We sell tools to landscaping firms and orchards, and want one-hand pruning shears for live, green wood.
Our customers carry such shears on the belt all day and use them in any weather.

1. Volume is 50,000 a year. Factory cost must not exceed 9 euros a pair.
2. They must cut live stems of up to 20 mm without crushing the part that stays on the plant.
3. On a 20 mm stem, at least twice the hand's force must reach the wood, with the hand 100 mm from the pivot.
4. Hard work means squeezes of 300 N at that place. A strong user reaches 600 N; the handles must not yield under it.
5. Shut, they must fit our belt pouch: at most 240 mm long and 70 mm wide.
6. Mass must not exceed 280 g.
7. One hand does everything. The shears open by themselves when the hand relaxes, and the thumb locks them shut and frees them. When locked, the point must not be exposed.
8. The cutting stroke must end softly, but a hard squeeze must not drive the jaws on without limit.
9. Users must be able to take up slack in the joint in steps of 0.05 mm or finer, with common hand tools. The setting must not drift in use.
10. Users must be able to replace the moving blade with a spanner and a screwdriver.
11. They must stand rain and sap, and be easy to find in grass.
12. The maker is a hand-tool forge with simple three-axis milling and assembly by hand. Tooling for each piece must pay for itself within the first year.

# The design

**What 600 N at the hand does inside the shears**

The hand acts 100 mm from the pivot, so 600 N makes a torque of 60 N·m. A 20 mm stem, seated as deep as it will go, has its centre about 40 mm out and feels 600 × 100 / 40 = 1,500 N. A 10 mm stem slips in to 26.5 mm and feels 2,260 N. The pivot then carries the sum of hand and stem, about 2.9 kN. These figures size the handles, the pivot and the blade fixings.

**A blade that passes the wood instead of pressing on a block**

A blade that closes on a flat anvil needs little alignment and is cheap, but it squeezes the stem against the block and bruises the living side. A blade that passes a hooked counter edge leaves that side clean, so I choose the bypass layout. Its price is that the two faces must stay in contact, which the pivot and the counter blade have to ensure.

The counter edge is hollow, with a radius of about 52 mm, so that the stem cannot slide forward. The blade's edge is convex, with a radius of 60 mm. With 40 degrees of opening a 20 mm stem seats 39.8 mm from the pivot, which gives a ratio of 100 / 39.8 = 2.5. The jaws reach about 71 mm from the pivot and the handles about 144 mm, for 215 mm in all.

**Aluminium levers with steel only where it cuts or rubs**

Forged steel levers could carry their own cutting edges and save several pieces. The two grip shanks weigh about 62 g in aluminium. In steel with a yield point of 350 MPa they could be a sixth slimmer, but would still weigh about 150 g and take the shears to some 340 g. The 280 g limit rules that out.

The levers are 6061-T6. The palm shank is most heavily stressed near 45 mm from the pivot. The moment there is 600 × 55 = 33,000 N·mm. Rounding and draft leave about 0.7 of a rectangle's section modulus. At 14 mm wide and 10.2 mm deep that would be 170 mm³ and about 195 MPa, too near the yield strength of 240 MPa with the root of the spring post close by. So the shank is about 12.1 mm deep there, which gives 240 mm³ and about 140 MPa. The finger shank, 10.9 × 14 mm near 44 mm from the pivot, sees about 175 MPa.

Milling 100,000 levers a year from plate would need no dies, but the machine time would not fit a 9 euro product. Drop forging gives the outline, shanks and spring posts at once. It asks for 4 degrees of draft, rounded edges, and posts that lie where the dies part. Seats, stops, clearances and holes are cut afterwards; the laps carry 1.5 mm of stock for this.

**Holding two hard edges on soft levers**

The blade is O1 tool steel, 2.8 mm thick, with a 20 degree bevel on the back only. It sits on the pivot bush and two hardened 4 mm pins, and one M4 countersunk screw draws it down, so it can be replaced. If the pins carried all the torque of a 600 N squeeze, they would see 60,000 / 19 / 12.6 = 250 MPa in shear. Pins of 3 mm would see 445 MPa.

The counter blade is C45, blanked, hardened and ground. It can be riveted, which is cheaper, because only the moving blade has to be replaceable. Two rivets alone would see up to 2,260 N over 6.9 mm², about 330 MPa in shear and too much for soft steel. So an 11 mm spigot centres the counter blade on the pivot, and a lip on the hook backs it from 20 to 58 mm out.

The jaw of the counter blade leans 0.15 mm toward the blade at the point. This presses the edges together where they cross. A sap groove leaves a land only 2 mm wide to rub.

**A joint that can be set and then stays set**

A hardened bush with an 8 mm bore keeps the moving bolt off the aluminium. At 2.9 kN its mean pressure is 2,860 / (8 × 8.4) = 43 MPa. Its flange gives the bolt's head a hard face to turn on.

A nut with a nylon insert would be cheap, but it loses grip each time it is reset. I use a toothed nut, held by a segment with its own screw. With 20 teeth on a 0.5 mm pitch, a step is 0.025 mm. Over the 15 mm head this tilts the jaw by 0.025 × 71 / 15 = 0.12 mm at the point, less than the set of 0.15 mm.

Flats key the bolt into a bearing plate, which the segment's screw ties to the hook lever. Bolt, plate, nut and segment therefore move as one, and strokes do not work the nut loose. The plate passes 0.6 mm above a relief in the other lever, so it cannot take the nut's load off the blades.

**Opening, locking and the two ends of the stroke**

A bought double volute spring telescopes from 50 mm free to 16.5 mm shut. Open, it is 41.8 mm long, so about 8 mm of preload keeps it on its posts. At 1.5 N/mm it pushes with 50 N when shut, which the hand feels as about 20 N.

The latch is a sheet steel lever whose nose enters a notch in the bearing plate. The notch is an arc about the latch screw, so the spring's load runs through the screw and does not turn the latch out. A wave washer holds the latch at either end of its swing.

Closing ends on a rubber bumper. A hard squeeze goes 1.8 degrees further, onto a metal pad. Opening ends where a shoulder meets a step that runs across both hook lever and counter blade.

**Grips**

Dipping the handles in plastisol needs little tooling, but the spring posts must be masked and the wall varies. At this volume I mould 1.5 mm of soft orange PVC over each shank. The coat ends at a step in the forging, and the posts stay bare.

**Pieces for the press, the header and the catalogue**

Plate, segment and latch are stamped, with rounded corners and ample webs. Bolt and latch screw are cold-headed with rolled threads. The nut is sintered, so its teeth cost no cutting. The bush is turned and ground, and the bumper is press-moulded. Spring, rivets, pins, wave washer and the two standard M4 screws are bought.

**Putting the two levers together**

The bush is pressed into the blade lever from the back and the pins from the front; the blade follows with its screw. The counter blade is riveted to the hook lever, whose bumper is then pushed in. The bolt goes through from the back and the hook lever is laid on. Plate and nut follow, the edges are set, and the segment is clamped. Latch, washer and latch screw come next, and the spring last. The three M4 screws get threadlocker.

**Check against the brief**

1. Cost: not costed. Forged levers, the sintered nut, riveting and catalogue parts serve it.
2. 20 mm stems: the jaws take them; clean cutting is to be tested.
3. Force on the wood: met by geometry, 2.5 times; with friction it is to be tested. At a 300 N squeeze the spring takes 20 N, which leaves 2.3 times before friction. Twice needs 2 × 300 × 39.8 / 100 = 239 N at the hand, so friction may take 41 N. The bush takes about 0.15 × 1,050 × 4 / 100 = 6 N; what the rubbing blades take has to be measured.
4. 300 N: the finger shank sees about 87 MPa and the palm shank 70 MPa. The two blade pins, if they carried all the torque, would see 30,000 / 19 / 12.6 = 125 MPa in shear. Endurance is to be tested. 600 N: missed to the letter. The shanks hold at about 175 and 140 MPa, but the corners at the roots of laps and posts, and the edge of the tongue under the blade screw, will yield locally. The pins hold, but their seats in the aluminium would need the blade screw to share the load: without it they would see 60,000 / 19 / (4 × 3.7) = 213 MPa on average, and far more at the rim, where the pins lean. Lasting set is to be tested. Before release, the roots of laps and posts need larger radii and the tongue a thicker edge within its present outline, both still to be sized so that nothing yields at 600 N. How much the blade screw takes off the pins' seats has to be worked out too. This will use up some of the 26 g left under the mass limit. The model still lacks the larger radii and the thicker edge.
5. Pouch: met, 215 × 61 mm.
6. Mass: met, about 254 g.
7. One-hand use: met by layout; thumb effort is to be tested. Latched, the point lies over 1 mm behind the hook's edge. Play of an estimated 0.6 degrees moves it 0.7 mm. The latch is not made for prying: about 200 N pulling the locked handles apart is estimated to bend it.
8. End of stroke: the limit is met, by the metal pad 1.8 degrees further on; softness is to be tested.
9. Setting: met, 0.025 mm a step, with a 12 mm spanner and a cross-head screwdriver. While the nut turns, the segment's screw must be back in its hole without the segment, to keep plate and bolt from turning too. Drift over a season is to be tested.
10. Blade change: met, with the same two tools. Screws that were undone need fresh threadlocker. A worn counter blade means drilling out rivets.
11. Weather: to be tested. The honed edge is bare and the blackened pieces need oil. The orange grips serve the search in grass.
12. Maker: three-axis milling and drill jigs suffice for the levers. Sintering, cold heading and moulding need suppliers or added presses. Payback of the tooling is not costed.

design.py (build123d, millimetres) builds the pieces and their assembly, and ends with product, the parts list, where each made piece names the folder of its shop programs. Its other words: bodies: what moves as one, the first standing still; joins: how the copies of a body hold; joints: a tree, each at 0 in the pose drawn; after: joints that move first; holds_by: the pair that keeps a setting, or hand, or load; stops: copies that meet at the end of a range; springs: their two ends; order: each copy with the way it comes from, and how far; show: about six seconds of the product at work; stands: false if it is held, hung or bolted down; set: formed after fitting; yearly: how many are made in a year; spec: the ratings, loads, sizes and flows of such a product.

FILE: design.py
"""The levers are drawn about the pivot, with the cutting plane at z = 0."""
from functools import cache
from math import atan, degrees, radians, sqrt, tan

from build123d import *


# Outlines list corners (x, y, radius); an (x, y) between two corners lies on the arc that joins them.

# Layers
HALF = 7.5  # cutting plane to either face of the handles
STEEL = 2.8  # blade and counter blade as ground
SHEET = 2  # plate and segment
END_PLAY = 0.01  # under the bolt's head, left by the nut and taken up by the counter blade's set
NUT_Z = HALF + SHEET

# Forged handles
DRAFT, EDGE_R, STOCK = 4, 0.8, 1.5
HOOK_SHOULDER = [(15.6, 3.2, 1.6), (27.2, 4.2, 3), (34, 11.5, 0), (23.5, 30.2, 0)]
HOOK_HEAD = [(-73.4, 9.9, 1.15), (-52, -13.1), (-9.5, -14.4, 20), (0, -16, 3), (10, -8.8, 8),
             (13.7, -2.6, 8), *HOOK_SHOULDER, (1.5, 15.3, 10), (-10.1, 11.6, 10), (-19.3, -3.7, 13), (-50, -4.6)]
HOOK_BLOCK = [*HOOK_SHOULDER, (1.5, 15.3, 1.6), (10.7, 10.7)]  # the part of full thickness
HOOK_LAP_R = 17  # room for the other lever behind the hook
SPIGOT_D, SPIGOT_Z = 11, 0.3  # centres the counter blade on the pivot before it is riveted
LIP_FROM, LIP_TO = -58, -20  # a lip behind the counter blade takes the cut off the rivets
SQUEEZE, PAD_ANGLE, PAD_GAP = 1.8, 12.5, 0.3  # past the latched place the bumper gives until a milled pad meets
PAD = [(26.2, 1.9, 0.5), (25.6, 7.2, 1.2), (19.2, 5.8, 1.2), (19, 1.5, 0.8)]
PAD_FROM, PAD_TO = 17, 32  # the milled stretch, from the pivot
BLADE_SHOULDER = [(28, 2, 2), (35, -9.5, 0), (33, -29.1, 0)]
BLADE_HEAD = [(-13.5, 12.1, 13.5), (-13.5, -15.6, 15), (6.2, -15.7, 8), *BLADE_SHOULDER[::-1], *PAD, (15.4, 1.3, 0.8),
              (13.5, 17, 13.8)]
TONGUE = [(-2, 13.6, 0), (-25.3, 9.1, 0), (-29, 4.7), (-24.9, 0.3, 0), (-17, -0.5, 8), (-8.5, -9.5, 0)]  # for the blade screw
TONGUE_BEVEL = 20  # its hollow flank stays behind the stem until that is cut, then sheds it
CHEEK = [(-12.2, 11, 12.2), (-12.2, -14.3, 13.7), (6.5, -14.4, 9.3), (26, -24.1, 3), (27, 0, 3), (14.2, 0, 2), (12.4, 15.5, 12.4)]
CHEEK_H, CHEEK_BEVEL = 2, 20  # a raised cheek on the back stiffens the root of the lap, and sinks the bush's flange
BLADE_BLOCK = [(13.9, -5.7, 7), (16.3, 1.35, 1.6), *BLADE_SHOULDER, (8.2, -16.7, 1.6), (4.8, -11.4, 1.6)]
OPENING, STOP_ANGLE, STOP_R = 40, -58, 14  # the shoulder that ends the opening
STEP_ANGLE, STEP_R = STOP_ANGLE - OPENING, 2  # it meets a step that runs across both hook and counter blade
BLADE_LAP_WALL = [(15.4, -6.9, 8.5), (18.1, 1.6, 0), (38, 2.7, 0)]
RELIEF_R, RELIEF_Z = 15.5, HALF - 0.6  # the shoulder is milled down where the plate's rim passes over it
RIDGE = [(20, -21.9, 0.6), (25, -18.6, 8), (34, -14.8, 0), (33, -27.4, 0)]  # stops the open latch
RIDGE_H, RIDGE_SLOPE = 2, 7

# Grips. A rib: outer x, y; inner x, y; half thickness; fullness (0 oval, 1 square), then the inner side's if it differs.
COAT, COAT_FROM = 1.5, 0.7  # moulded on instead of dipped
PALM_RIBS = [
    (19.3, 27.9, 29.2, 7.9, 8.5, 1), (22.3, 29.9, 30.8, 9, 8.5, 1), (25.2, 31.8, 32.2, 10.4, 8.5, 0.95),
    (27.7, 31.8, 33.6, 11.3, 8.5, 0.9), (32, 29.5, 36.3, 11.8, 8.5, 0.8), (37, 27.7, 39.5, 11.8, 8.5, 0.7),
    (43, 26.8, 43.5, 11.6, 8.5, 0.6), (50, 26.6, 50, 11.9, 8.5, 0.55), (60, 26.7, 60, 13.2, 8.5, 0.5),
    (70, 27.2, 70, 15, 8.5, 0.5), (80, 27.9, 80, 16.7, 8.5, 0.5, 0.3), (90, 28.6, 90, 17.6, 8.5, 0.5, 0.1),
    (100, 28.8, 100, 17.6, 8.5, 0.5, -0.1), (110, 28.3, 110, 17.1, 8.5, 0.5, -0.2), (120, 27.4, 120, 16.5, 8.3, 0.5, -0.3),
    (128, 26.3, 128, 16, 7.8, 0.45, -0.3), (134, 25.1, 134, 15.9, 6.7, 0.35, -0.2), (138, 23.6, 138, 16.5, 4.8, 0.2, -0.1),
    (140.1, 22, 140.1, 17.7, 2.9, 0), (141, 20.7, 141, 18.9, 1.2, 0)]
FINGER_RIBS = [
    (28.1, -27.1, 31.5, -3.8, 8.2, 1, 0.65), (30.4, -28.2, 33.2, -5, 8.2, 1, 0.65), (32.6, -28.4, 34.6, -5.7, 8.3, 0.9, 0.65),
    (36, -25.3, 37, -6.1, 8.4, 0.8, 0.65), (40, -21.1, 40, -5.7, 8.5, 0.65), (44, -18.2, 43.5, -4.3, 8.5, 0.6),
    (48, -17.4, 47.5, -3.1, 8.5, 0.55), (54, -17.2, 54, -2, 8.4, 0.5), (62, -16.1, 62, -1, 8.2, 0.45),
    (71, -13.9, 71, -0.2, 8, 0.4), (79, -14.3, 79, 0.1, 8, 0.4), (86, -13.5, 86, 0.2, 8, 0.4),
    (93, -12.1, 93, 0, 8, 0.4), (101, -13.1, 102, -0.6, 8, 0.35), (110, -14.5, 111, -1.8, 7.8, 0.3),
    (119, -14, 121, -3.9, 7.5, 0.3), (126, -15.3, 129.5, -7.1, 7.2, 0.3), (133, -18.3, 137, -10.7, 6.7, 0.3),
    (138, -20.7, 141.5, -13.7, 5.6, 0.2), (140.8, -21.1, 143.5, -16, 3.8, 0.1), (142.9, -19.8, 143.6, -18.5, 1, 0)]

# Blades
BLADE_TIP, BLADE_BELLY, BLADE_ROOT = (-70.5, 6.3), (-42, -10), (-13, -10)  # the edge lies behind the hook
BLADE = [(*BLADE_TIP, 0.4), BLADE_BELLY, (*BLADE_ROOT, 0), (-10.6, -8.3, 2), (0, -13.5), (13.5, 0, 0), (9.3, 10.3),
         (-1, 14.3, 0), (-35, 9.1)]
BLADE_BEVEL = 20  # honed to an edge after plating
ANVIL_EDGE = [(-10.8, 12.3, 10), (-20.2, -2.7, 12), (-50, -3.2), (-71.4, 8.8, 0.5)]
ANVIL_BACK = [(-70.3, 3.4, 12), (-51.2, -11.5), (-9.5, -14.5, 20)]
ANVIL_BEVEL, ANVIL_LAND, HEEL_R, LUG_R = 60, 0.5, 13.5, 15.5
SET, SET_FROM = 0.15, -15  # the counter blade's jaw leans toward the blade, so that the edges press where they cross
SET_ANGLE = degrees(atan(SET / (SET_FROM - BLADE_TIP[0])))
SAP_LAND, SAP_W, SAP_DEPTH, SAP_TO = 2, 12, 0.4, -21  # a sap groove leaves only a land along the edge to rub
RIVETS = [(-47.6, -9.4), (-27.3, -11.3)]
RIVET_D, RIVET_TAIL, TAIL_ANGLE = 2.1, 3.2, 60  # GB/T 869 2x10, swollen to fill its hole and countersink
RIVET_HEAD, RIVET_BELOW = 3.9, SAP_DEPTH + 0.1  # its 90 degree head lies under the sap groove's floor
BLADE_SCREW, SUNK_D, SUNK_RIM, SUNK_L, SUNK_BELOW = (-24.5, 4.7), 8.4, 7.5, 8, 0.1  # DIN 965 M4x8
SCREW_BOSS_D, SCREW_BOSS_H = 7.5, 1
PIN_D, PIN_L, PIN_Z, PIN_SEAT, PIN_HOLE = 4, 6, -6.5, 3.99, 4.1  # hardened dowels
PIN_PILOT, PILOT_Z = 2.5, -7  # blind, with a shoulder, so that each pin is shut in under the counter blade
PINS = [Vector(9.5, 0).rotate(Axis.Z, a) for a in (70, 250)]

# Pivot
BORE, JOURNAL = 8, 7.95
BUSH_SEAT, BUSH_D, BUSH_L = 11, 11.03, 7.2  # H7/s6
BLADE_BORE = 11.06  # in both blades
BUSH_BORE = 8.01  # pressing closes it to 8
BUSH_LEAD, UNDERCUT_D, UNDERCUT_W = 0.4, 10.8, 0.9
FLANGE_D, FLANGE_T, FLANGE_SEAT = 15, 1.2, 15.5  # stops the press, and is the hard face that the bolt's head turns on
BOLT_HEAD_D, BOLT_HEAD_H = 15, 3.2
BOLT_HEAD_Z = -HALF - FLANGE_T - END_PLAY
FLATS, FLATS_PLAY, FLATS_FROM, FLATS_TO = 6.1, 0.15, HALF - 1, NUT_Z - 0.5  # they key the bolt in the plate
M4, M4_PITCH, M4_CLEAR = 4, 0.7, 4.3
M6, M6_PITCH = 6, 0.5  # fine, so that a tooth of the nut sets the pivot by 0.025
M6_BLANK, THREAD_FROM = M6 - 0.65 * M6_PITCH, FLATS_TO + 2 * M6_PITCH
CUP_D, CUP_DEPTH = 3.6, 0.5  # the hollow in the bolt's end
NUT_H, TEETH_H, TEETH, TIP_R, ROOT_R = 8, 2.4, 20, 11, 8.8
BOSS_D, BOSS_FLATS = 14.5, 12  # for a 12 mm spanner
NUT_RELIEF_D, NUT_RELIEF_H = 8.4, 1.8  # clears the bolt's flats and the thread's run-out
LOCK_ANGLE, LOCK_R = 40, 21.5
LOCK_SCREW = Vector(LOCK_R, 0).rotate(Axis.Z, LOCK_ANGLE)
PLATE = [(9.5, -8, 0.8), (13.6, 0.4, 10), (23.8, 13.8, 5.5), (19.2, 20.5, 5.5), (-13.1, 10.9, 14), (-13.1, -13.8, 13.8),
         (4.7, -13.8, 14)]
PLATE_ROLL = 0.4  # the rim, as the blanking die rounds it
SEGMENT_FLANK = [(8, 2.6, 0), (11.9, 3.5, 0.4), (10.9, 5.2, 0.4), (13.2, 5.2, 1), (14.8, 6, 1.5), (18.6, 4.7, 2), (21.5, 5.3, 0)]
SEGMENT = [*[(x, -y, radius) for x, y, radius in SEGMENT_FLANK], (27.3, 0), *SEGMENT_FLANK[::-1]]
SEGMENT_TIP_R, BACKLASH, SWIVEL = 9.7, 0.12, 0.6  # swivelled on its screw until the teeth bear, then clamped
PAN_D, PAN_H, PAN_L = 8, 3.1, 12  # ISO 7045 M4x12

# Latch, drawn about its screw
LATCH_SCREW, LATCH_ANGLE, LATCH_SWING = (21.9, -8.9), -4, 63
LATCH_T, BEND_R = 1.5, 2.25
LATCH_SEAT_D, LATCH_Z = 10, HALF + 0.5  # the raised seat that it turns on
WASHER_D, WASHER_BORE, WASHER_T = 10, 5.3, 0.5  # DIN 137 M5, drawn without its wave
WASHER_GAP = 0.7  # squeezes the washer without flattening it
EYE_R, NOSE_R, TAIL_TOP = 5.6, 13.65, 2.6
NOTCH_ARC = 17
RAMP_X, RAMP_ANGLE = 5.7, 21  # the ramp lifts the tail over the grip
TAB_AT, TAB_ANGLE, TAB_ROOT, TAB_L = (3.9, -0.4), 32, 10, 17
TAB_H = 3.5
RAMP = [(0, -EYE_R, 0), (2, -5.2, 2), (4, -4.1, 0.7), (1.8, -0.6, 0.9), (3.4, 0.4, 0.9)]  # bend relief
RAMP_BACK = [(11.9, 5.7, 0.6), (0, TAIL_TOP, 0)]
SHOULDER_D, LATCH_HOLE, LATCH_THREAD = 5.2, 5.4, 8
SHOULDER_L = LATCH_T + WASHER_GAP
LATCH_PLAY = (LATCH_HOLE - SHOULDER_D) / 2  # taken up by the spring's load, with the blade's point still behind the hook
LATCH_HEAD_D, LATCH_HEAD_H = 9, 3.2
CROSS_L, CROSS_W, CROSS_DEPTH, CROSS_CONE = 4.6, 1, 1.8, 1.5  # No. 2 cross recess, with straight wings
TAP_DEPTH, TAP_DRILL, DRILL_DEPTH = 10, 3.3, 12

# Spring and bumper
SPRING_FOOT, SPRING_LEAN, SPRING_L = (39.3, -5.2), 7, 16.5
SPRING_D, SPRING_BORE, STRIP = 12, 4.8, 0.5  # STRIP: one turn and its gap
SPRING_BAND = (4, 8.5)  # the outer turn widens as it winds
SPRING_TURNS = [14.5, 15, 15.4, 15.8, 16.2, SPRING_L]  # length of each further turn
POST_D, POST_L, COLLAR_D = 4.4, 4, 7
BUMPER_AT, BUMPER_LEAN = (22.1, 3.8, 2.3), 5
BUMPER_D, BUMPER_TIP, BUMPER_H = 9, 7.2, 2.5
STEM_D, STEM_L, BARB_D, POCKET_D, POCKET_L = 5.2, 5, 5.7, 5, 6

SPRING_SEAT = Pos(*SPRING_FOOT) * Rot(Z=SPRING_LEAN) * Rot(X=-90)
SPRING_TOP = SPRING_SEAT * Pos(Z=SPRING_L) * Rot(X=180)
BUMPER_SEAT = Pos(*BUMPER_AT) * Rot(Z=BUMPER_LEAN) * Rot(X=-90)


def polar(radius, angle, centre=(0, 0)):
    return tuple(Vector(radius, 0).rotate(Axis.Z, angle) + centre)[:2]


def profile(points):
    """The face inside an outline."""
    ring = [*points, points[0]]
    with BuildSketch() as sketch:
        with BuildLine():
            for k, (a, b) in enumerate(zip(ring, ring[1:])):
                if len(b) == 2:
                    ThreePointArc(a[:2], b, ring[k + 2][:2])
                elif len(a) == 3:
                    Line(a[:2], b[:2])
        make_face()
        for x, y, radius in (p for p in points if len(p) == 3 and p[2]):
            fillet(sketch.vertices().sort_by_distance((x, y, 0))[0], radius)
    face = sketch.face()
    return face if face.normal_at().Z > 0 else -face


def turned(points):
    """An outline of (radius, z), revolved about z."""
    with BuildPart() as part:
        with BuildSketch(Plane.XZ):
            add(profile(points))
        revolve(axis=Axis.Z)
    return part.part


def slab(face, parting, height, edge=EDGE_R, angle=DRAFT):
    """A forged pad that tapers away from the parting."""
    with BuildPart() as part:
        extrude(Pos(Z=parting) * face, height, dir=(0, 0, 1))
        draft(part.faces().sort_by(Axis.Z)[1:-1], Plane((0, 0, parting), z_dir=(0, 0, height)), angle)
        if edge:
            fillet(part.faces().sort_by(Axis.Z)[-1 if height > 0 else 0].edges(), edge)
    return part.part


def rib_plane(rib):
    outer, inner = Vector(rib[:2]), Vector(rib[2:4])
    return Plane((outer + inner) / 2, x_dir=outer - inner, z_dir=(outer - inner).cross(Vector(0, 0, 1)))


def lofted(ribs):
    """A smooth body through ribs, whose sides lean in from z = 0 by the draft."""
    wires = []
    for rib in ribs:
        wide, high, quarters = (Vector(rib[:2]) - Vector(rib[2:4])).length / 2, rib[4], []
        lean = high * tan(radians(DRAFT))
        for out, up, full in ((1, 1, rib[5]), (-1, 1, rib[-1]), (-1, -1, rib[-1]), (1, -1, rib[5])):
            side, corner = 0.41 + 0.5 * full, 0.78 + 0.22 * full
            poles = [(1, 0), (1, side), (corner, corner), (side, 1), (0, 1)][::out * up]
            quarters.append(Edge.make_bezier(*[(out * u * (wide - lean * v), up * v * high) for u, v in poles]))
        wires.append(rib_plane(rib) * Wire(quarters))
    return Solid.make_loft(wires)


def shank(ribs):
    """The metal inside a grip: one coat smaller all round, and rooted in the head."""
    rails = [[Vector(rib[k:k + 2]) for rib in ribs] for k in (0, 2)]
    core = []
    for k, rib in enumerate(ribs[:-1]):
        ends = []
        for rail, other in (rails, rails[::-1]):
            along = (rail[k + 1] - rail[k]).normalized() + ((rail[k] - rail[k - 1]).normalized() if k else Vector())
            inward = along.normalized().rotate(Axis.Z, 90 if along.cross(other[k] - rail[k]).Z > 0 else -90)
            ends += tuple(rail[k] + (inward if k else inward - along / 2) * COAT)[:2]
        core.append((*ends, rib[4] - COAT, *rib[5:]))
    return lofted(core)


def bare_end(ribs):
    """All that lies ahead of a grip: head and coat meet at this drafted step."""
    first, second = rib_plane(ribs[0]), rib_plane(ribs[1])
    along = first.z_dir * first.z_dir.dot(second.origin - first.origin)
    with BuildPart() as part:
        with BuildSketch(Plane(first.origin, x_dir=along, z_dir=first.x_dir)):
            back = COAT_FROM - 30 * tan(radians(DRAFT))
            add(profile([(COAT_FROM, 0, 0), (back, 30, 0), (-150, 30, 0), (-150, -30, 0), (back, -30, 0)]))
        extrude(amount=100, both=True)
    return part.part


def forging(head, block, side, ribs, spring_seat, *extras):
    """A handle before it is machined. side: 1 if its jaw lies in front of the cutting plane, -1 if behind."""
    with BuildPart() as part:
        add(slab(profile(head), side * STEEL, side * (HALF - STEEL)))
        add(slab(profile(head), side * STEEL, -side * STOCK, edge=0))
        add(slab(profile(block), side * STEEL, -side * (HALF + STEEL)))
        for extra in extras:
            add(extra)
        add(bare_end(ribs), mode=Mode.INTERSECT)
        add(shank(ribs))
        add(spring_seat * turned([(0, -5, 0), (COLLAR_D / 2, -5, 0), (COLLAR_D / 2, -0.1, 0.3), (POST_D / 2, 0, 0),
                                  (POST_D / 2 - 0.5, POST_L, 1.2), (0, POST_L, 0)]))
    return part.part


@cache
def hook_forging():
    boss = slab(Face(Wire.make_circle(SPIGOT_D / 2 + STOCK)), STEEL, SPIGOT_Z - STEEL - STOCK)
    return forging(HOOK_HEAD, HOOK_BLOCK, 1, PALM_RIBS, SPRING_TOP, boss)


def blade_lap():
    """What is milled away for the blade and the hook lever."""
    return profile([(*polar(40, STOP_ANGLE), 0), (*polar(STOP_R, STOP_ANGLE), 0), *BLADE_LAP_WALL,
                    (38, 24, 0), (-55, 18, 0), (0, -40, 0)])


@cache
def blade_forging():
    with BuildPart() as ridge:
        add(slab(profile(RIDGE), HALF - EDGE_R, RIDGE_H + 1, edge=0))
        split(bisect_by=Plane(Pos(*RIDGE[0][:2], HALF + RIDGE_H) * Rot(RIDGE_SLOPE, RIDGE_SLOPE)), keep=Keep.BOTTOM)
    tongue = slab(profile(TONGUE), -STEEL, STEEL - HALF, edge=0, angle=TONGUE_BEVEL)
    tongue_stock = slab(profile(TONGUE), -STEEL, STOCK, edge=0)
    boss = Pos(*BLADE_SCREW) * slab(Face(Wire.make_circle(SCREW_BOSS_D / 2)), -STEEL, STEEL - HALF - SCREW_BOSS_H, edge=0.5)
    latch_seat = Pos(*LATCH_SCREW) * slab(Face(Wire.make_circle(LATCH_SEAT_D / 2)), HALF, LATCH_Z - HALF, edge=0.3)
    cheek = slab(profile(CHEEK), -HALF, -CHEEK_H, angle=CHEEK_BEVEL)
    return forging(BLADE_HEAD, BLADE_BLOCK, -1, FINGER_RIBS, SPRING_SEAT, ridge.part, tongue, tongue_stock, boss, latch_seat, cheek)


def tapped_hole():
    """A blind M4 hole, down from z = 0."""
    return turned([(0, 0, 0), (M4 / 2, 0, 0), (M4 / 2, -TAP_DEPTH, 0), (TAP_DRILL / 2, -TAP_DEPTH, 0),
                   (TAP_DRILL / 2, -DRILL_DEPTH, 0), (0, -DRILL_DEPTH - 0.3 * TAP_DRILL, 0)])


def anvil_back():
    return Edge.make_three_point_arc(*[point[:2] for point in ANVIL_BACK])


def make_hook_handle():
    back = anvil_back()
    with BuildSketch() as lip:
        with Locations((LIP_TO, 0)):
            Rectangle(LIP_TO - LIP_FROM, 25, align=Align.MAX)
        with Locations(back.arc_center):
            Circle(back.radius, mode=Mode.SUBTRACT)
    with BuildPart() as part:
        add(hook_forging())
        with BuildSketch(Plane.XY.offset(STEEL)):  # lap for the counter blade
            Circle(HOOK_LAP_R)
            Rectangle(80, 50, align=(Align.MAX, Align.CENTER))
            add(lip.sketch, mode=Mode.SUBTRACT)
        with BuildSketch(Plane.XY.offset(PAD_GAP - STEEL)):  # the face that the other handle's pad meets
            Rectangle(PAD_TO, 10, rotation=PAD_ANGLE + SQUEEZE, align=(Align.MIN, Align.MAX))
        with BuildSketch(Plane(Rot(Z=STEP_ANGLE) * Pos(STOP_R - STEP_R, 0, HALF))):  # the step that ends the opening
            RectangleRounded(10, 12, STEP_R, align=Align.MIN)
        extrude(amount=-2 * HALF, mode=Mode.SUBTRACT)
        with BuildSketch(Plane.XY.offset(SPIGOT_Z)):
            Circle(SPIGOT_D / 2)
        extrude(amount=STEEL - SPIGOT_Z)
        Hole(BORE / 2)
        with Locations([(*at, HALF) for at in RIVETS]):
            CounterSinkHole(RIVET_D / 2, RIVET_TAIL / 2, counter_sink_angle=TAIL_ANGLE)
        add(Pos(LOCK_SCREW) * Pos(Z=HALF) * tapped_hole(), mode=Mode.SUBTRACT)
        add(BUMPER_SEAT * turned([(0, -1, 0), (POCKET_D / 2, -1, 0), (POCKET_D / 2, POCKET_L, 0),
                                  (0, POCKET_L + 0.3 * POCKET_D, 0)]), mode=Mode.SUBTRACT)
    return part.part

def make_blade_handle():
    with BuildPart() as part:
        add(blade_forging())
        extrude(Pos(Z=-STEEL) * blade_lap(), 2 * HALF, mode=Mode.SUBTRACT)
        with BuildSketch(Plane.XY.offset(RELIEF_Z)):  # room for the plate's rim
            Circle(RELIEF_R)
        extrude(amount=HALF, mode=Mode.SUBTRACT)
        with BuildSketch(Plane(Rot(Z=PAD_ANGLE) * Pos(PAD_FROM))):  # the pad's face
            Rectangle(PAD_TO - PAD_FROM, 5, align=Align.MIN)
        extrude(amount=-2 * HALF, mode=Mode.SUBTRACT)
        with Locations(Pos(Z=-HALF - CHEEK_H) * Rot(X=180)):
            CounterBoreHole(BUSH_SEAT / 2, FLANGE_SEAT / 2, CHEEK_H)
        with Locations(PINS):
            add(turned([(0, 0, 0), (PIN_PILOT / 2, 0, 0), (PIN_PILOT / 2, PILOT_Z, 0), (0, PILOT_Z - 0.3 * PIN_PILOT, 0)]), mode=Mode.SUBTRACT)
            Hole(PIN_SEAT / 2, -PIN_Z)
        with Locations(BLADE_SCREW):
            Hole(M4 / 2)
        add(Pos(*LATCH_SCREW, LATCH_Z) * tapped_hole(), mode=Mode.SUBTRACT)
    return part.part


def grip(ribs, handle):
    with BuildPart() as part:
        add(lofted(ribs))
        add(bare_end(ribs), mode=Mode.SUBTRACT)
        add(handle, mode=Mode.SUBTRACT)
    return part.part


def make_palm_grip():
    return grip(PALM_RIBS, hook_forging())


def make_finger_grip():
    return grip(FINGER_RIBS, blade_forging())

def make_blade():
    edge = Edge.make_three_point_arc(BLADE_TIP, BLADE_BELLY, BLADE_ROOT)
    outward, run = Vector(BLADE_ROOT) - edge.arc_center, STEEL / tan(radians(BLADE_BEVEL))
    with BuildPart() as part:
        extrude(profile(BLADE), -STEEL)
        with BuildSketch(Plane(BLADE_ROOT, x_dir=outward, z_dir=outward.rotate(Axis.Z, -90))):  # bevel, on the back
            add(profile([(run, STEEL, 0), (-2 * run, -2 * STEEL, 0), (run, -2 * STEEL, 0)]))
        revolve(axis=Axis(edge.arc_center, (0, 0, -1)), revolution_arc=90, mode=Mode.SUBTRACT)
        Hole(BLADE_BORE / 2)
        with Locations(PINS):
            Hole(PIN_HOLE / 2)
        with Locations(BLADE_SCREW):
            CounterSinkHole(M4_CLEAR / 2, SUNK_D / 2 + SUNK_BELOW, counter_sink_angle=90)
    return part.part


def anvil_outline():
    """The counter blade, with the step on its heel that ends the opening."""
    return profile([*ANVIL_EDGE, *ANVIL_BACK, (*polar(LUG_R, STEP_ANGLE), 0.3), (*polar(HEEL_R, STEP_ANGLE), 0.3),
                    polar(HEEL_R, STOP_ANGLE), (HEEL_R, 0, 0), polar(STOP_R, 45), (1, 14.5, 0)])


def anvil_gap():
    """The room in front of the counter blade's edge."""
    return profile([(*ANVIL_EDGE[0][:2], 0), *ANVIL_EDGE[1:-1], (*ANVIL_EDGE[-1][:2], 0), (-40, 30, 0)])


def sap_groove():
    """Its middle line, which follows the edge from the throat out past the point."""
    edge = Edge.make_three_point_arc(*[point[:2] for point in ANVIL_EDGE[1:]])
    centre, radius = edge.arc_center, edge.radius + SAP_LAND + SAP_W / 2
    places = (SAP_TO, centre.X, BLADE_TIP[0] - SAP_W)
    return Edge.make_three_point_arc(*[(x, centre.Y - sqrt(radius ** 2 - (x - centre.X) ** 2)) for x in places])


def make_counter_blade():
    """Drawn with its set, by which the shut jaws are sprung apart at the point."""
    with BuildPart() as part:
        extrude(Pos(Z=STEEL) * anvil_outline(), -STEEL - 2 * SET)
        with BuildSketch(Plane.XZ):  # the running face: flat on the heel, leaning along the jaw
            add(profile([(20, 0, 0), (SET_FROM, 0, 0), (*polar(-60, SET_ANGLE, (SET_FROM, 0)), 0), (-75, -1, 0), (20, -1, 0)]))
        extrude(amount=20, both=True, mode=Mode.SUBTRACT)
        with BuildSketch(Plane.XY.offset(SAP_DEPTH)):
            SlotArc(sap_groove(), SAP_W)
        extrude(amount=-STEEL, mode=Mode.SUBTRACT)
        extrude(Pos(Z=ANVIL_LAND) * anvil_gap(), STEEL, taper=ANVIL_BEVEL - 90, mode=Mode.SUBTRACT)  # bevel
        Hole(BLADE_BORE / 2)
        with Locations([Pos(*at) * Rot(X=180) for at in RIVETS]):
            CounterSinkHole(RIVET_D / 2, RIVET_HEAD / 2 + RIVET_BELOW, counter_sink_angle=90)
    return part.part


def make_rivet():
    """As set: it fills both countersinks, and is dressed flush with the hook's front."""
    tail = (RIVET_TAIL - RIVET_D) / 2 / tan(radians(TAIL_ANGLE / 2))
    return turned([(0, RIVET_BELOW, 0), (RIVET_HEAD / 2, RIVET_BELOW, 0), (RIVET_D / 2, RIVET_BELOW + (RIVET_HEAD - RIVET_D) / 2, 0),
                   (RIVET_D / 2, HALF - tail, 0), (RIVET_TAIL / 2, HALF, 0), (0, HALF, 0)])


def make_pin():
    with BuildPart() as part:
        Cylinder(PIN_D / 2, PIN_L, align=(Align.CENTER, Align.CENTER, Align.MIN))
        chamfer(part.edges().filter_by(GeomType.CIRCLE), 0.3)
    return part.part


def make_bush():
    """Flanged, with an undercut for the grinding wheel."""
    with BuildPart() as part:
        add(turned([(0, -FLANGE_T, 0), (FLANGE_D / 2, -FLANGE_T, 0), (FLANGE_D / 2, 0, 0), (UNDERCUT_D / 2, 0, 0),
                    (UNDERCUT_D / 2, UNDERCUT_W, 0), (BUSH_D / 2, UNDERCUT_W, 0), (BUSH_D / 2, BUSH_L, 0), (0, BUSH_L, 0)]))
        chamfer(part.edges().filter_by(GeomType.CIRCLE).sort_by(Axis.Z)[-1], BUSH_LEAD)
        Hole(BUSH_BORE / 2)
    return part.part


def bolt_outline(stock=0, thread=M6):
    journal, under = JOURNAL + 2 * stock, BOLT_HEAD_Z + stock
    crown, tip = BOLT_HEAD_Z - BOLT_HEAD_H, NUT_Z + NUT_H
    return [(0, tip - CUP_DEPTH, 0), (CUP_D / 2, tip, 0), (thread / 2 - 0.4, tip, 0), (thread / 2, tip - 0.4, 0),
            (thread / 2, THREAD_FROM, 0), (M6_BLANK / 2, THREAD_FROM - 0.2, 0), (M6_BLANK / 2, FLATS_TO, 0),
            (journal / 2, FLATS_TO, 0.3), (journal / 2, under, 0), (BOLT_HEAD_D / 2, under, 0.3),
            (BOLT_HEAD_D / 2, BOLT_HEAD_Z - 1, 0.5), (5, crown + 0.8), (2, crown, 0), (0, crown, 0)]


def make_pivot_bolt():
    with BuildPart() as part:
        add(turned(bolt_outline()))
        with BuildSketch(Plane.XY.offset(FLATS_FROM)):
            Circle(BORE)
            Rectangle(2 * BORE, FLATS, mode=Mode.SUBTRACT)
        extrude(amount=NUT_H, mode=Mode.SUBTRACT)
    return part.part


def make_plate():
    """The notch is an arc about the latch screw, so that the spring's load can't turn the latch out."""
    lip, middle, root = (polar(NOSE_R - LATCH_PLAY, 180 + LATCH_ANGLE + k * NOTCH_ARC, LATCH_SCREW) for k in (1, 0.5, 0))
    with BuildPart() as part:
        with BuildSketch() as keyed_hole:
            Circle((JOURNAL + FLATS_PLAY) / 2)
            Rectangle(2 * BORE, FLATS + FLATS_PLAY, mode=Mode.INTERSECT)
        extrude(profile([*PLATE, (*lip, 0.8), middle, (*root, 0.3)]), SHEET)
        fillet(part.faces().sort_by(Axis.Z)[-1].edges(), PLATE_ROLL)
        extrude(keyed_hole.sketch, SHEET, mode=Mode.SUBTRACT)
        with Locations(LOCK_SCREW):
            Hole(M4_CLEAR / 2)
    return part.part


def toothed_rim(play=0):
    """The nut's teeth, one of them on the x axis."""
    with BuildSketch() as sketch:
        Circle(ROOT_R + play)
        with PolarLocations(0, TEETH):
            add(profile([(ROOT_R - 0.5, -1.15 - play, 0), (TIP_R + play, -0.55 - play, 0.45),
                         (TIP_R + play, 0.55 + play, 0.45), (ROOT_R - 0.5, 1.15 + play, 0)]))
    return sketch.face()


def make_nut(bore=M6):
    with BuildPart() as part:
        add(turned([(0, 0, 0), (BOSS_D / 2, 0, 0), (BOSS_D / 2, NUT_H - 1, 0), (BOSS_D / 2 - 0.2, NUT_H - 1, 0),
                    (BOSS_D / 2 - 1.4, NUT_H, 2), (0, NUT_H, 0)]))
        Box(BOSS_D + 1, BOSS_FLATS, 3 * NUT_H, mode=Mode.INTERSECT)
        extrude(toothed_rim(), TEETH_H)
        Hole(bore / 2)
        Cylinder(NUT_RELIEF_D / 2, 2 * NUT_RELIEF_H, mode=Mode.SUBTRACT)
    return part.part


def make_segment():
    with BuildPart() as part:
        with BuildSketch() as sketch:
            add(profile(SEGMENT))
            add(toothed_rim(BACKLASH), mode=Mode.SUBTRACT)
            Circle(SEGMENT_TIP_R, mode=Mode.SUBTRACT)
            fillet([v for v in sketch.vertices() if Vector(v).length < SEGMENT_TIP_R + 0.01], 0.3)
            with Locations((LOCK_R, 0)):
                Circle(M4_CLEAR / 2, mode=Mode.SUBTRACT)
        extrude(amount=SHEET)
    return part.part


def latch_faces():
    """The latch's three flats: eye and nose, drawn about the screw; ramp and thumb tab, each drawn from its own bend."""
    eye = profile([(-sqrt(NOSE_R ** 2 - EYE_R ** 2), -EYE_R, 0.5), (RAMP_X, -EYE_R, 0), (RAMP_X, TAIL_TOP, 0),
                   (sqrt(EYE_R ** 2 - TAIL_TOP ** 2), TAIL_TOP, 0.4), (0, EYE_R), (-EYE_R, 0, 0.8), (-NOSE_R, 0, 0.4),
                   polar(NOSE_R, 190)])
    ramp = profile([*RAMP, (*TAB_AT, 0), (*polar(TAB_ROOT, TAB_ANGLE, TAB_AT), 0), *RAMP_BACK])
    tab = profile([(0, 0, 0), (0, -LATCH_T, 0.7), (TAB_L / 2, -TAB_H, 8), (TAB_L, -TAB_H, 2), (TAB_L, 0, 1.2)])
    return eye, ramp, tab


def make_latch():
    eye, ramp, tab = latch_faces()
    outer = BEND_R + LATCH_T
    on_ramp = Pos(RAMP_X, 0, outer) * Rot(Y=-RAMP_ANGLE) * Pos(Z=-outer)
    tab_root = on_ramp * Pos(*TAB_AT) * Rot(Z=TAB_ANGLE)
    with BuildPart() as part:
        for flat in (eye, on_ramp * ramp, tab_root * Pos(0, -outer, outer) * Rot(X=-90) * tab):
            extrude(flat, LATCH_T)
        for root, length, angle in ((Pos(RAMP_X, -EYE_R) * Rot(Z=90), EYE_R + TAIL_TOP, RAMP_ANGLE), (tab_root, TAB_ROOT, 90)):
            with BuildSketch(Plane(root * Rot(X=90))):
                Rectangle(length, LATCH_T, align=Align.MIN)
            revolve(axis=Axis((0, 0, outer), (-1, 0, 0)).located(root), revolution_arc=angle)
        Hole(LATCH_HOLE / 2)
    return part.part


def cross():
    with BuildSketch() as sketch:
        Rectangle(CROSS_L, CROSS_W)
        Rectangle(CROSS_W, CROSS_L)
    return sketch.face()


def screw_outline(length, under, head, thread=M4):
    """A shank that ends at z = under, its head, and the cone in the middle of the recess."""
    top = head[-1][1]
    return [(0, -length, 0), (thread / 2 - 0.4, -length, 0), (thread / 2, 0.4 - length, 0), (thread / 2, under, 0),
            *head, (CROSS_CONE, top, 0), (0.4, top - CROSS_DEPTH, 0), (0, top - CROSS_DEPTH, 0)]


def screw(outline):
    with BuildPart() as part:
        add(turned(outline))
        extrude(Pos(Z=outline[-1][1]) * cross(), CROSS_DEPTH, dir=(0, 0, 1), mode=Mode.SUBTRACT)
    return part.part


def pan_head(across, high):
    return [(across / 2, 0, 0.3), (across / 2, 0.42 * high, 0.5), (0.38 * across, 0.79 * high), (CROSS_L / 2 + 0.1, high, 0)]


def latch_screw_outline(thread=M4):
    head = [(SHOULDER_D / 2, -SHOULDER_L, 0), (SHOULDER_D / 2, 0, 0), *pan_head(LATCH_HEAD_D, LATCH_HEAD_H)]
    return screw_outline(SHOULDER_L + LATCH_THREAD, -SHOULDER_L, head, thread)


def make_latch_screw():
    return screw(latch_screw_outline())


def make_segment_screw():
    return screw(screw_outline(PAN_L, 0, pan_head(PAN_D, PAN_H)))


def make_blade_screw():
    head = [(SUNK_RIM / 2, (SUNK_RIM - SUNK_D) / 2, 0), (SUNK_RIM / 2, 0, 0)]
    return screw(screw_outline(SUNK_L, (M4 - SUNK_D) / 2, head))


def make_wave_washer():
    with BuildPart() as part:
        Cylinder(WASHER_D / 2, WASHER_T, align=(Align.CENTER, Align.CENTER, Align.MIN))
        Hole(WASHER_BORE / 2)
    return part.part


def make_spring():
    """Two volutes wound from one strip, their turns telescoped by the shut handles."""
    with BuildPart() as part:
        with BuildSketch(Plane.XZ):
            add(profile([(x * (SPRING_D / 2 + STRIP), (SPRING_L + z * SPRING_BAND[x > 0]) / 2, 0)
                         for x, z in ((-1, -1), (1, -1), (1, 1), (-1, 1))]))
        extrude(amount=SPRING_D, both=True)
        with Locations((0, 0, SPRING_L / 2)):
            Cylinder(SPRING_D / 2, SPRING_L, mode=Mode.INTERSECT)
            for k, length in enumerate(SPRING_TURNS, 1):
                Cylinder(SPRING_D / 2 - k * STRIP, length)
        Hole(SPRING_BORE / 2)
    return part.part


def make_bumper():
    """A tapered head on a stem with two barbs."""
    barbs = [corner for z in (STEM_L / 3, 2 * STEM_L / 3) for corner in ((STEM_D / 2, z, 0), (BARB_D / 2, z, 0))]
    return turned([(0, -BUMPER_H, 0), (BUMPER_TIP / 2, -BUMPER_H, 0.8), (BUMPER_D / 2, 0, 0.3), (STEM_D / 2, 0, 0),
                   *barbs, (POCKET_D / 2 - 0.3, STEM_L, 0), (0, STEM_L, 0)])


FLOOR = Pos(Z=BOLT_HEAD_H - BOLT_HEAD_Z)

if __name__ == "__main__":
    rivet, pin = make_rivet(), make_pin()
    on_latch_seat = FLOOR * Pos(*LATCH_SCREW, LATCH_Z)
    assembly = Compound(children=[
        FLOOR * make_hook_handle(),  # Hook handle-1
        FLOOR * make_palm_grip(),  # Palm grip-1
        FLOOR * make_counter_blade(),  # Counter blade-1
        *[FLOOR * Pos(*at) * rivet for at in RIVETS],  # Rivet
        FLOOR * BUMPER_SEAT * make_bumper(),  # Bumper-1
        FLOOR * make_blade_handle(),  # Blade handle-1
        FLOOR * make_finger_grip(),  # Finger grip-1
        FLOOR * Pos(Z=-HALF) * make_bush(),  # Bush-1
        *[FLOOR * Pos(at) * Pos(Z=PIN_Z) * pin for at in PINS],  # Pin
        FLOOR * make_blade(),  # Blade-1
        FLOOR * Pos(*BLADE_SCREW, -SUNK_BELOW) * Rot(Z=10) * make_blade_screw(),  # Blade screw-1
        FLOOR * make_pivot_bolt(),  # Pivot bolt-1
        FLOOR * Pos(Z=HALF) * make_plate(),  # Plate-1
        FLOOR * Pos(Z=NUT_Z) * Rot(Z=LOCK_ANGLE % (360 / TEETH)) * make_nut(),  # Toothed nut-1
        FLOOR * Pos(LOCK_SCREW) * Rot(Z=LOCK_ANGLE + SWIVEL) * Pos(-LOCK_R, 0, NUT_Z) * make_segment(),  # Locking segment-1
        FLOOR * Pos(LOCK_SCREW) * Pos(Z=NUT_Z + SHEET) * Rot(Z=15) * make_segment_screw(),  # Segment screw-1
        on_latch_seat * Rot(Z=LATCH_ANGLE) * Pos(LATCH_PLAY) * make_latch(),  # Latch-1
        on_latch_seat * Pos(Z=LATCH_T) * make_wave_washer(),  # Wave washer-1
        on_latch_seat * Pos(Z=SHOULDER_L) * make_latch_screw(),  # Latch screw-1
        FLOOR * SPRING_TOP * make_spring(),  # Volute spring-1
    ])

FRONT, BACK = [0, 0, 1], [0, 0, -1]
product = {
    "name": "Bypass pruning shears",
    "yearly": 50000,
    "pieces": {
        "Hook handle": {"folder": "hook_handle", "material": "aluminium 6061-T6", "finish": "aluminium"},
        "Blade handle": {"folder": "blade_handle", "material": "aluminium 6061-T6", "finish": "aluminium", "threads": [
            {"male": False, "d": M4, "pitch": M4_PITCH, "from": [*LATCH_SCREW, LATCH_Z], "to": [*LATCH_SCREW, LATCH_Z - TAP_DEPTH]},
            {"male": False, "d": M4, "pitch": M4_PITCH, "from": [*BLADE_SCREW, -STEEL], "to": [*BLADE_SCREW, -HALF - SCREW_BOSS_H]}]},
        # The coat is soft, plasticised PVC
        "Palm grip": {"folder": "palm_grip", "material": "PVC", "finish": "#f03c05 plastic"},
        "Finger grip": {"folder": "finger_grip", "material": "PVC", "finish": "#f03c05 plastic"},
        "Blade": {"folder": "blade", "material": "tool steel O1", "finish": "satin chrome"},
        "Counter blade": {"folder": "counter_blade", "material": "steel C45", "finish": "satin chrome"},
        "Bush": {"folder": "bush", "material": "steel C45", "finish": "blackened steel"},
        "Pivot bolt": {"folder": "pivot_bolt", "material": "bolt steel 23MnB4", "finish": "zinc steel", "threads": [
            {"male": True, "d": M6, "pitch": M6_PITCH, "from": [0, 0, THREAD_FROM], "to": [0, 0, NUT_Z + NUT_H]}]},
        "Plate": {"folder": "plate", "material": "steel C45", "finish": "blackened steel"},
        "Toothed nut": {"folder": "nut", "material": "sintered steel", "finish": "blackened steel", "threads": [
            {"male": False, "d": M6, "pitch": M6_PITCH, "from": [0, 0, NUT_RELIEF_H], "to": [0, 0, NUT_H]}]},
        "Locking segment": {"folder": "segment", "material": "steel C45", "finish": "blackened steel"},
        "Latch": {"folder": "latch", "material": "steel C45", "finish": "nickel"},
        "Latch screw": {"folder": "latch_screw", "material": "cold-heading steel C10C", "finish": "blackened steel", "threads": [
            {"male": True, "d": M4, "pitch": M4_PITCH, "from": [0, 0, -SHOULDER_L - M4_PITCH],
             "to": [0, 0, -SHOULDER_L - LATCH_THREAD]}]},
        "Bumper": {"folder": "bumper", "material": "rubber NBR", "finish": "black rubber"},
        "Volute spring": {"bought": "double volute spring 12 x 50 for secateurs, 1.5 N/mm", "material": "spring steel",
                          "finish": "nickel", "grams": 8},
        "Blade screw": {"bought": "countersunk cross-recess screw DIN 965 M4x8, class 8.8",
                        "material": "steel", "finish": "blackened steel",
                        "threads": [{"male": True, "d": M4, "pitch": M4_PITCH, "from": [0, 0, (M4 - SUNK_D) / 2], "to": [0, 0, -SUNK_L]}]},
        "Segment screw": {"bought": "ISO7045 M4x12", "finish": "blackened steel"},
        "Rivet": {"bought": "90 degree countersunk rivet GB/T 869 2x10", "material": "steel", "finish": "zinc steel", "set": True},
        "Pin": {"bought": "hardened dowel pin 4 m6 x 6", "material": "steel", "finish": "blackened steel"},
        "Wave washer": {"bought": "DIN137 M5", "finish": "zinc steel"},
    },
    "bodies": {
        "hook lever": ["Hook handle-1"],
        "blade lever": ["Blade handle-1", "Finger grip-1", "Bush-1", "Pin-1", "Pin-2", "Blade-1", "Blade screw-1",
                        "Wave washer-1", "Latch screw-1"],
        "latch": ["Latch-1"],
    },
    "joins": [  # the three M4 screws also have threadlocker
        ["Palm grip-1", "Hook handle-1", "overmould"], ["Finger grip-1", "Blade handle-1", "overmould"],
        *[[f"Rivet-{k}", held, "stake"] for k in (1, 2) for held in ("Hook handle-1", "Counter blade-1")],
        *[[pressed, "Blade handle-1", "press"] for pressed in ("Bush-1", "Pin-1", "Pin-2")],
        ["Bumper-1", "Hook handle-1", "press"],
    ],
    "joints": [
        {"name": "open", "type": "hinge", "on": "hook lever", "moves": "blade lever", "at": FLOOR.position, "axis": BACK,
         "range": [-SQUEEZE, OPENING], "after": {"unlatch": LATCH_SWING}},
        {"name": "unlatch", "type": "hinge", "on": "blade lever", "moves": "latch", "at": FLOOR.position + (*LATCH_SCREW, LATCH_Z),
         "axis": FRONT, "range": [0, LATCH_SWING], "holds_by": ["Wave washer-1", "Latch-1"]},
    ],

    "stops": [
        {"joint": "open", "at": -SQUEEZE, "between": ["Blade handle-1", "Hook handle-1"]},
        {"joint": "open", "at": OPENING, "between": ["Blade handle-1", "Hook handle-1"]},
        {"joint": "open", "at": OPENING, "between": ["Blade handle-1", "Counter blade-1"]},
        {"joint": "unlatch", "at": 0, "between": ["Latch-1", "Plate-1"]},
        {"joint": "unlatch", "at": LATCH_SWING, "between": ["Latch-1", "Blade handle-1"]},
    ],
    # The spring bows between its posts as the handles open
    "springs": [{"copy": "Volute spring-1", "from": ["hook lever", (FLOOR * SPRING_TOP).position],
                 "to": ["blade lever", (FLOOR * SPRING_SEAT).position]}],
    "order": [
        {"put": ["Blade handle-1"]},
        {"put": ["Finger grip-1"], "from": [1, 0, 0], "travel": 125},  # moulded in place
        {"put": ["Bush-1"], "from": BACK, "travel": 20},
        {"put": ["Pin-1", "Pin-2"], "from": FRONT, "travel": 20},
        {"put": ["Blade-1"], "from": FRONT, "travel": 20},
        {"put": ["Blade screw-1"], "from": FRONT, "travel": 20},
        {"put": ["Pivot bolt-1"], "from": BACK, "travel": 30},
        {"group": "hook", "steps": [
            {"put": ["Hook handle-1"]},
            {"put": ["Palm grip-1"], "from": [1, 0, 0], "travel": 125},  # moulded in place
            {"put": ["Counter blade-1"], "from": BACK, "travel": 20},
            {"put": ["Rivet-1", "Rivet-2"], "from": BACK, "travel": 20},
            {"put": ["Bumper-1"], "from": -Plane(BUMPER_SEAT).z_dir, "travel": 12}]},
        {"put": ["@hook"], "from": FRONT, "travel": 30},
        *[{"put": [copy], "from": FRONT, "travel": 25} for copy in (
            "Plate-1", "Toothed nut-1", "Locking segment-1", "Segment screw-1", "Latch-1", "Wave washer-1", "Latch screw-1")],
        {"put": ["Volute spring-1"], "from": BACK, "travel": 25},  # squeezed onto its posts with the handles open
    ],
    "show": [
        {"move": {"unlatch": LATCH_SWING}, "seconds": 0.8},
        {"move": {"open": OPENING}, "seconds": 1}, {"move": {"open": -SQUEEZE}, "seconds": 1.2},
        {"move": {"open": OPENING}, "seconds": 1}, {"move": {"open": 0}, "seconds": 1.2},
        {"move": {"unlatch": 0}, "seconds": 0.8},
    ],
    "stands": False,
    "spec": {"size": [215, 61, None], "grams": 254, "loads": [{"joint": "open", "newtons": 300}]},
}
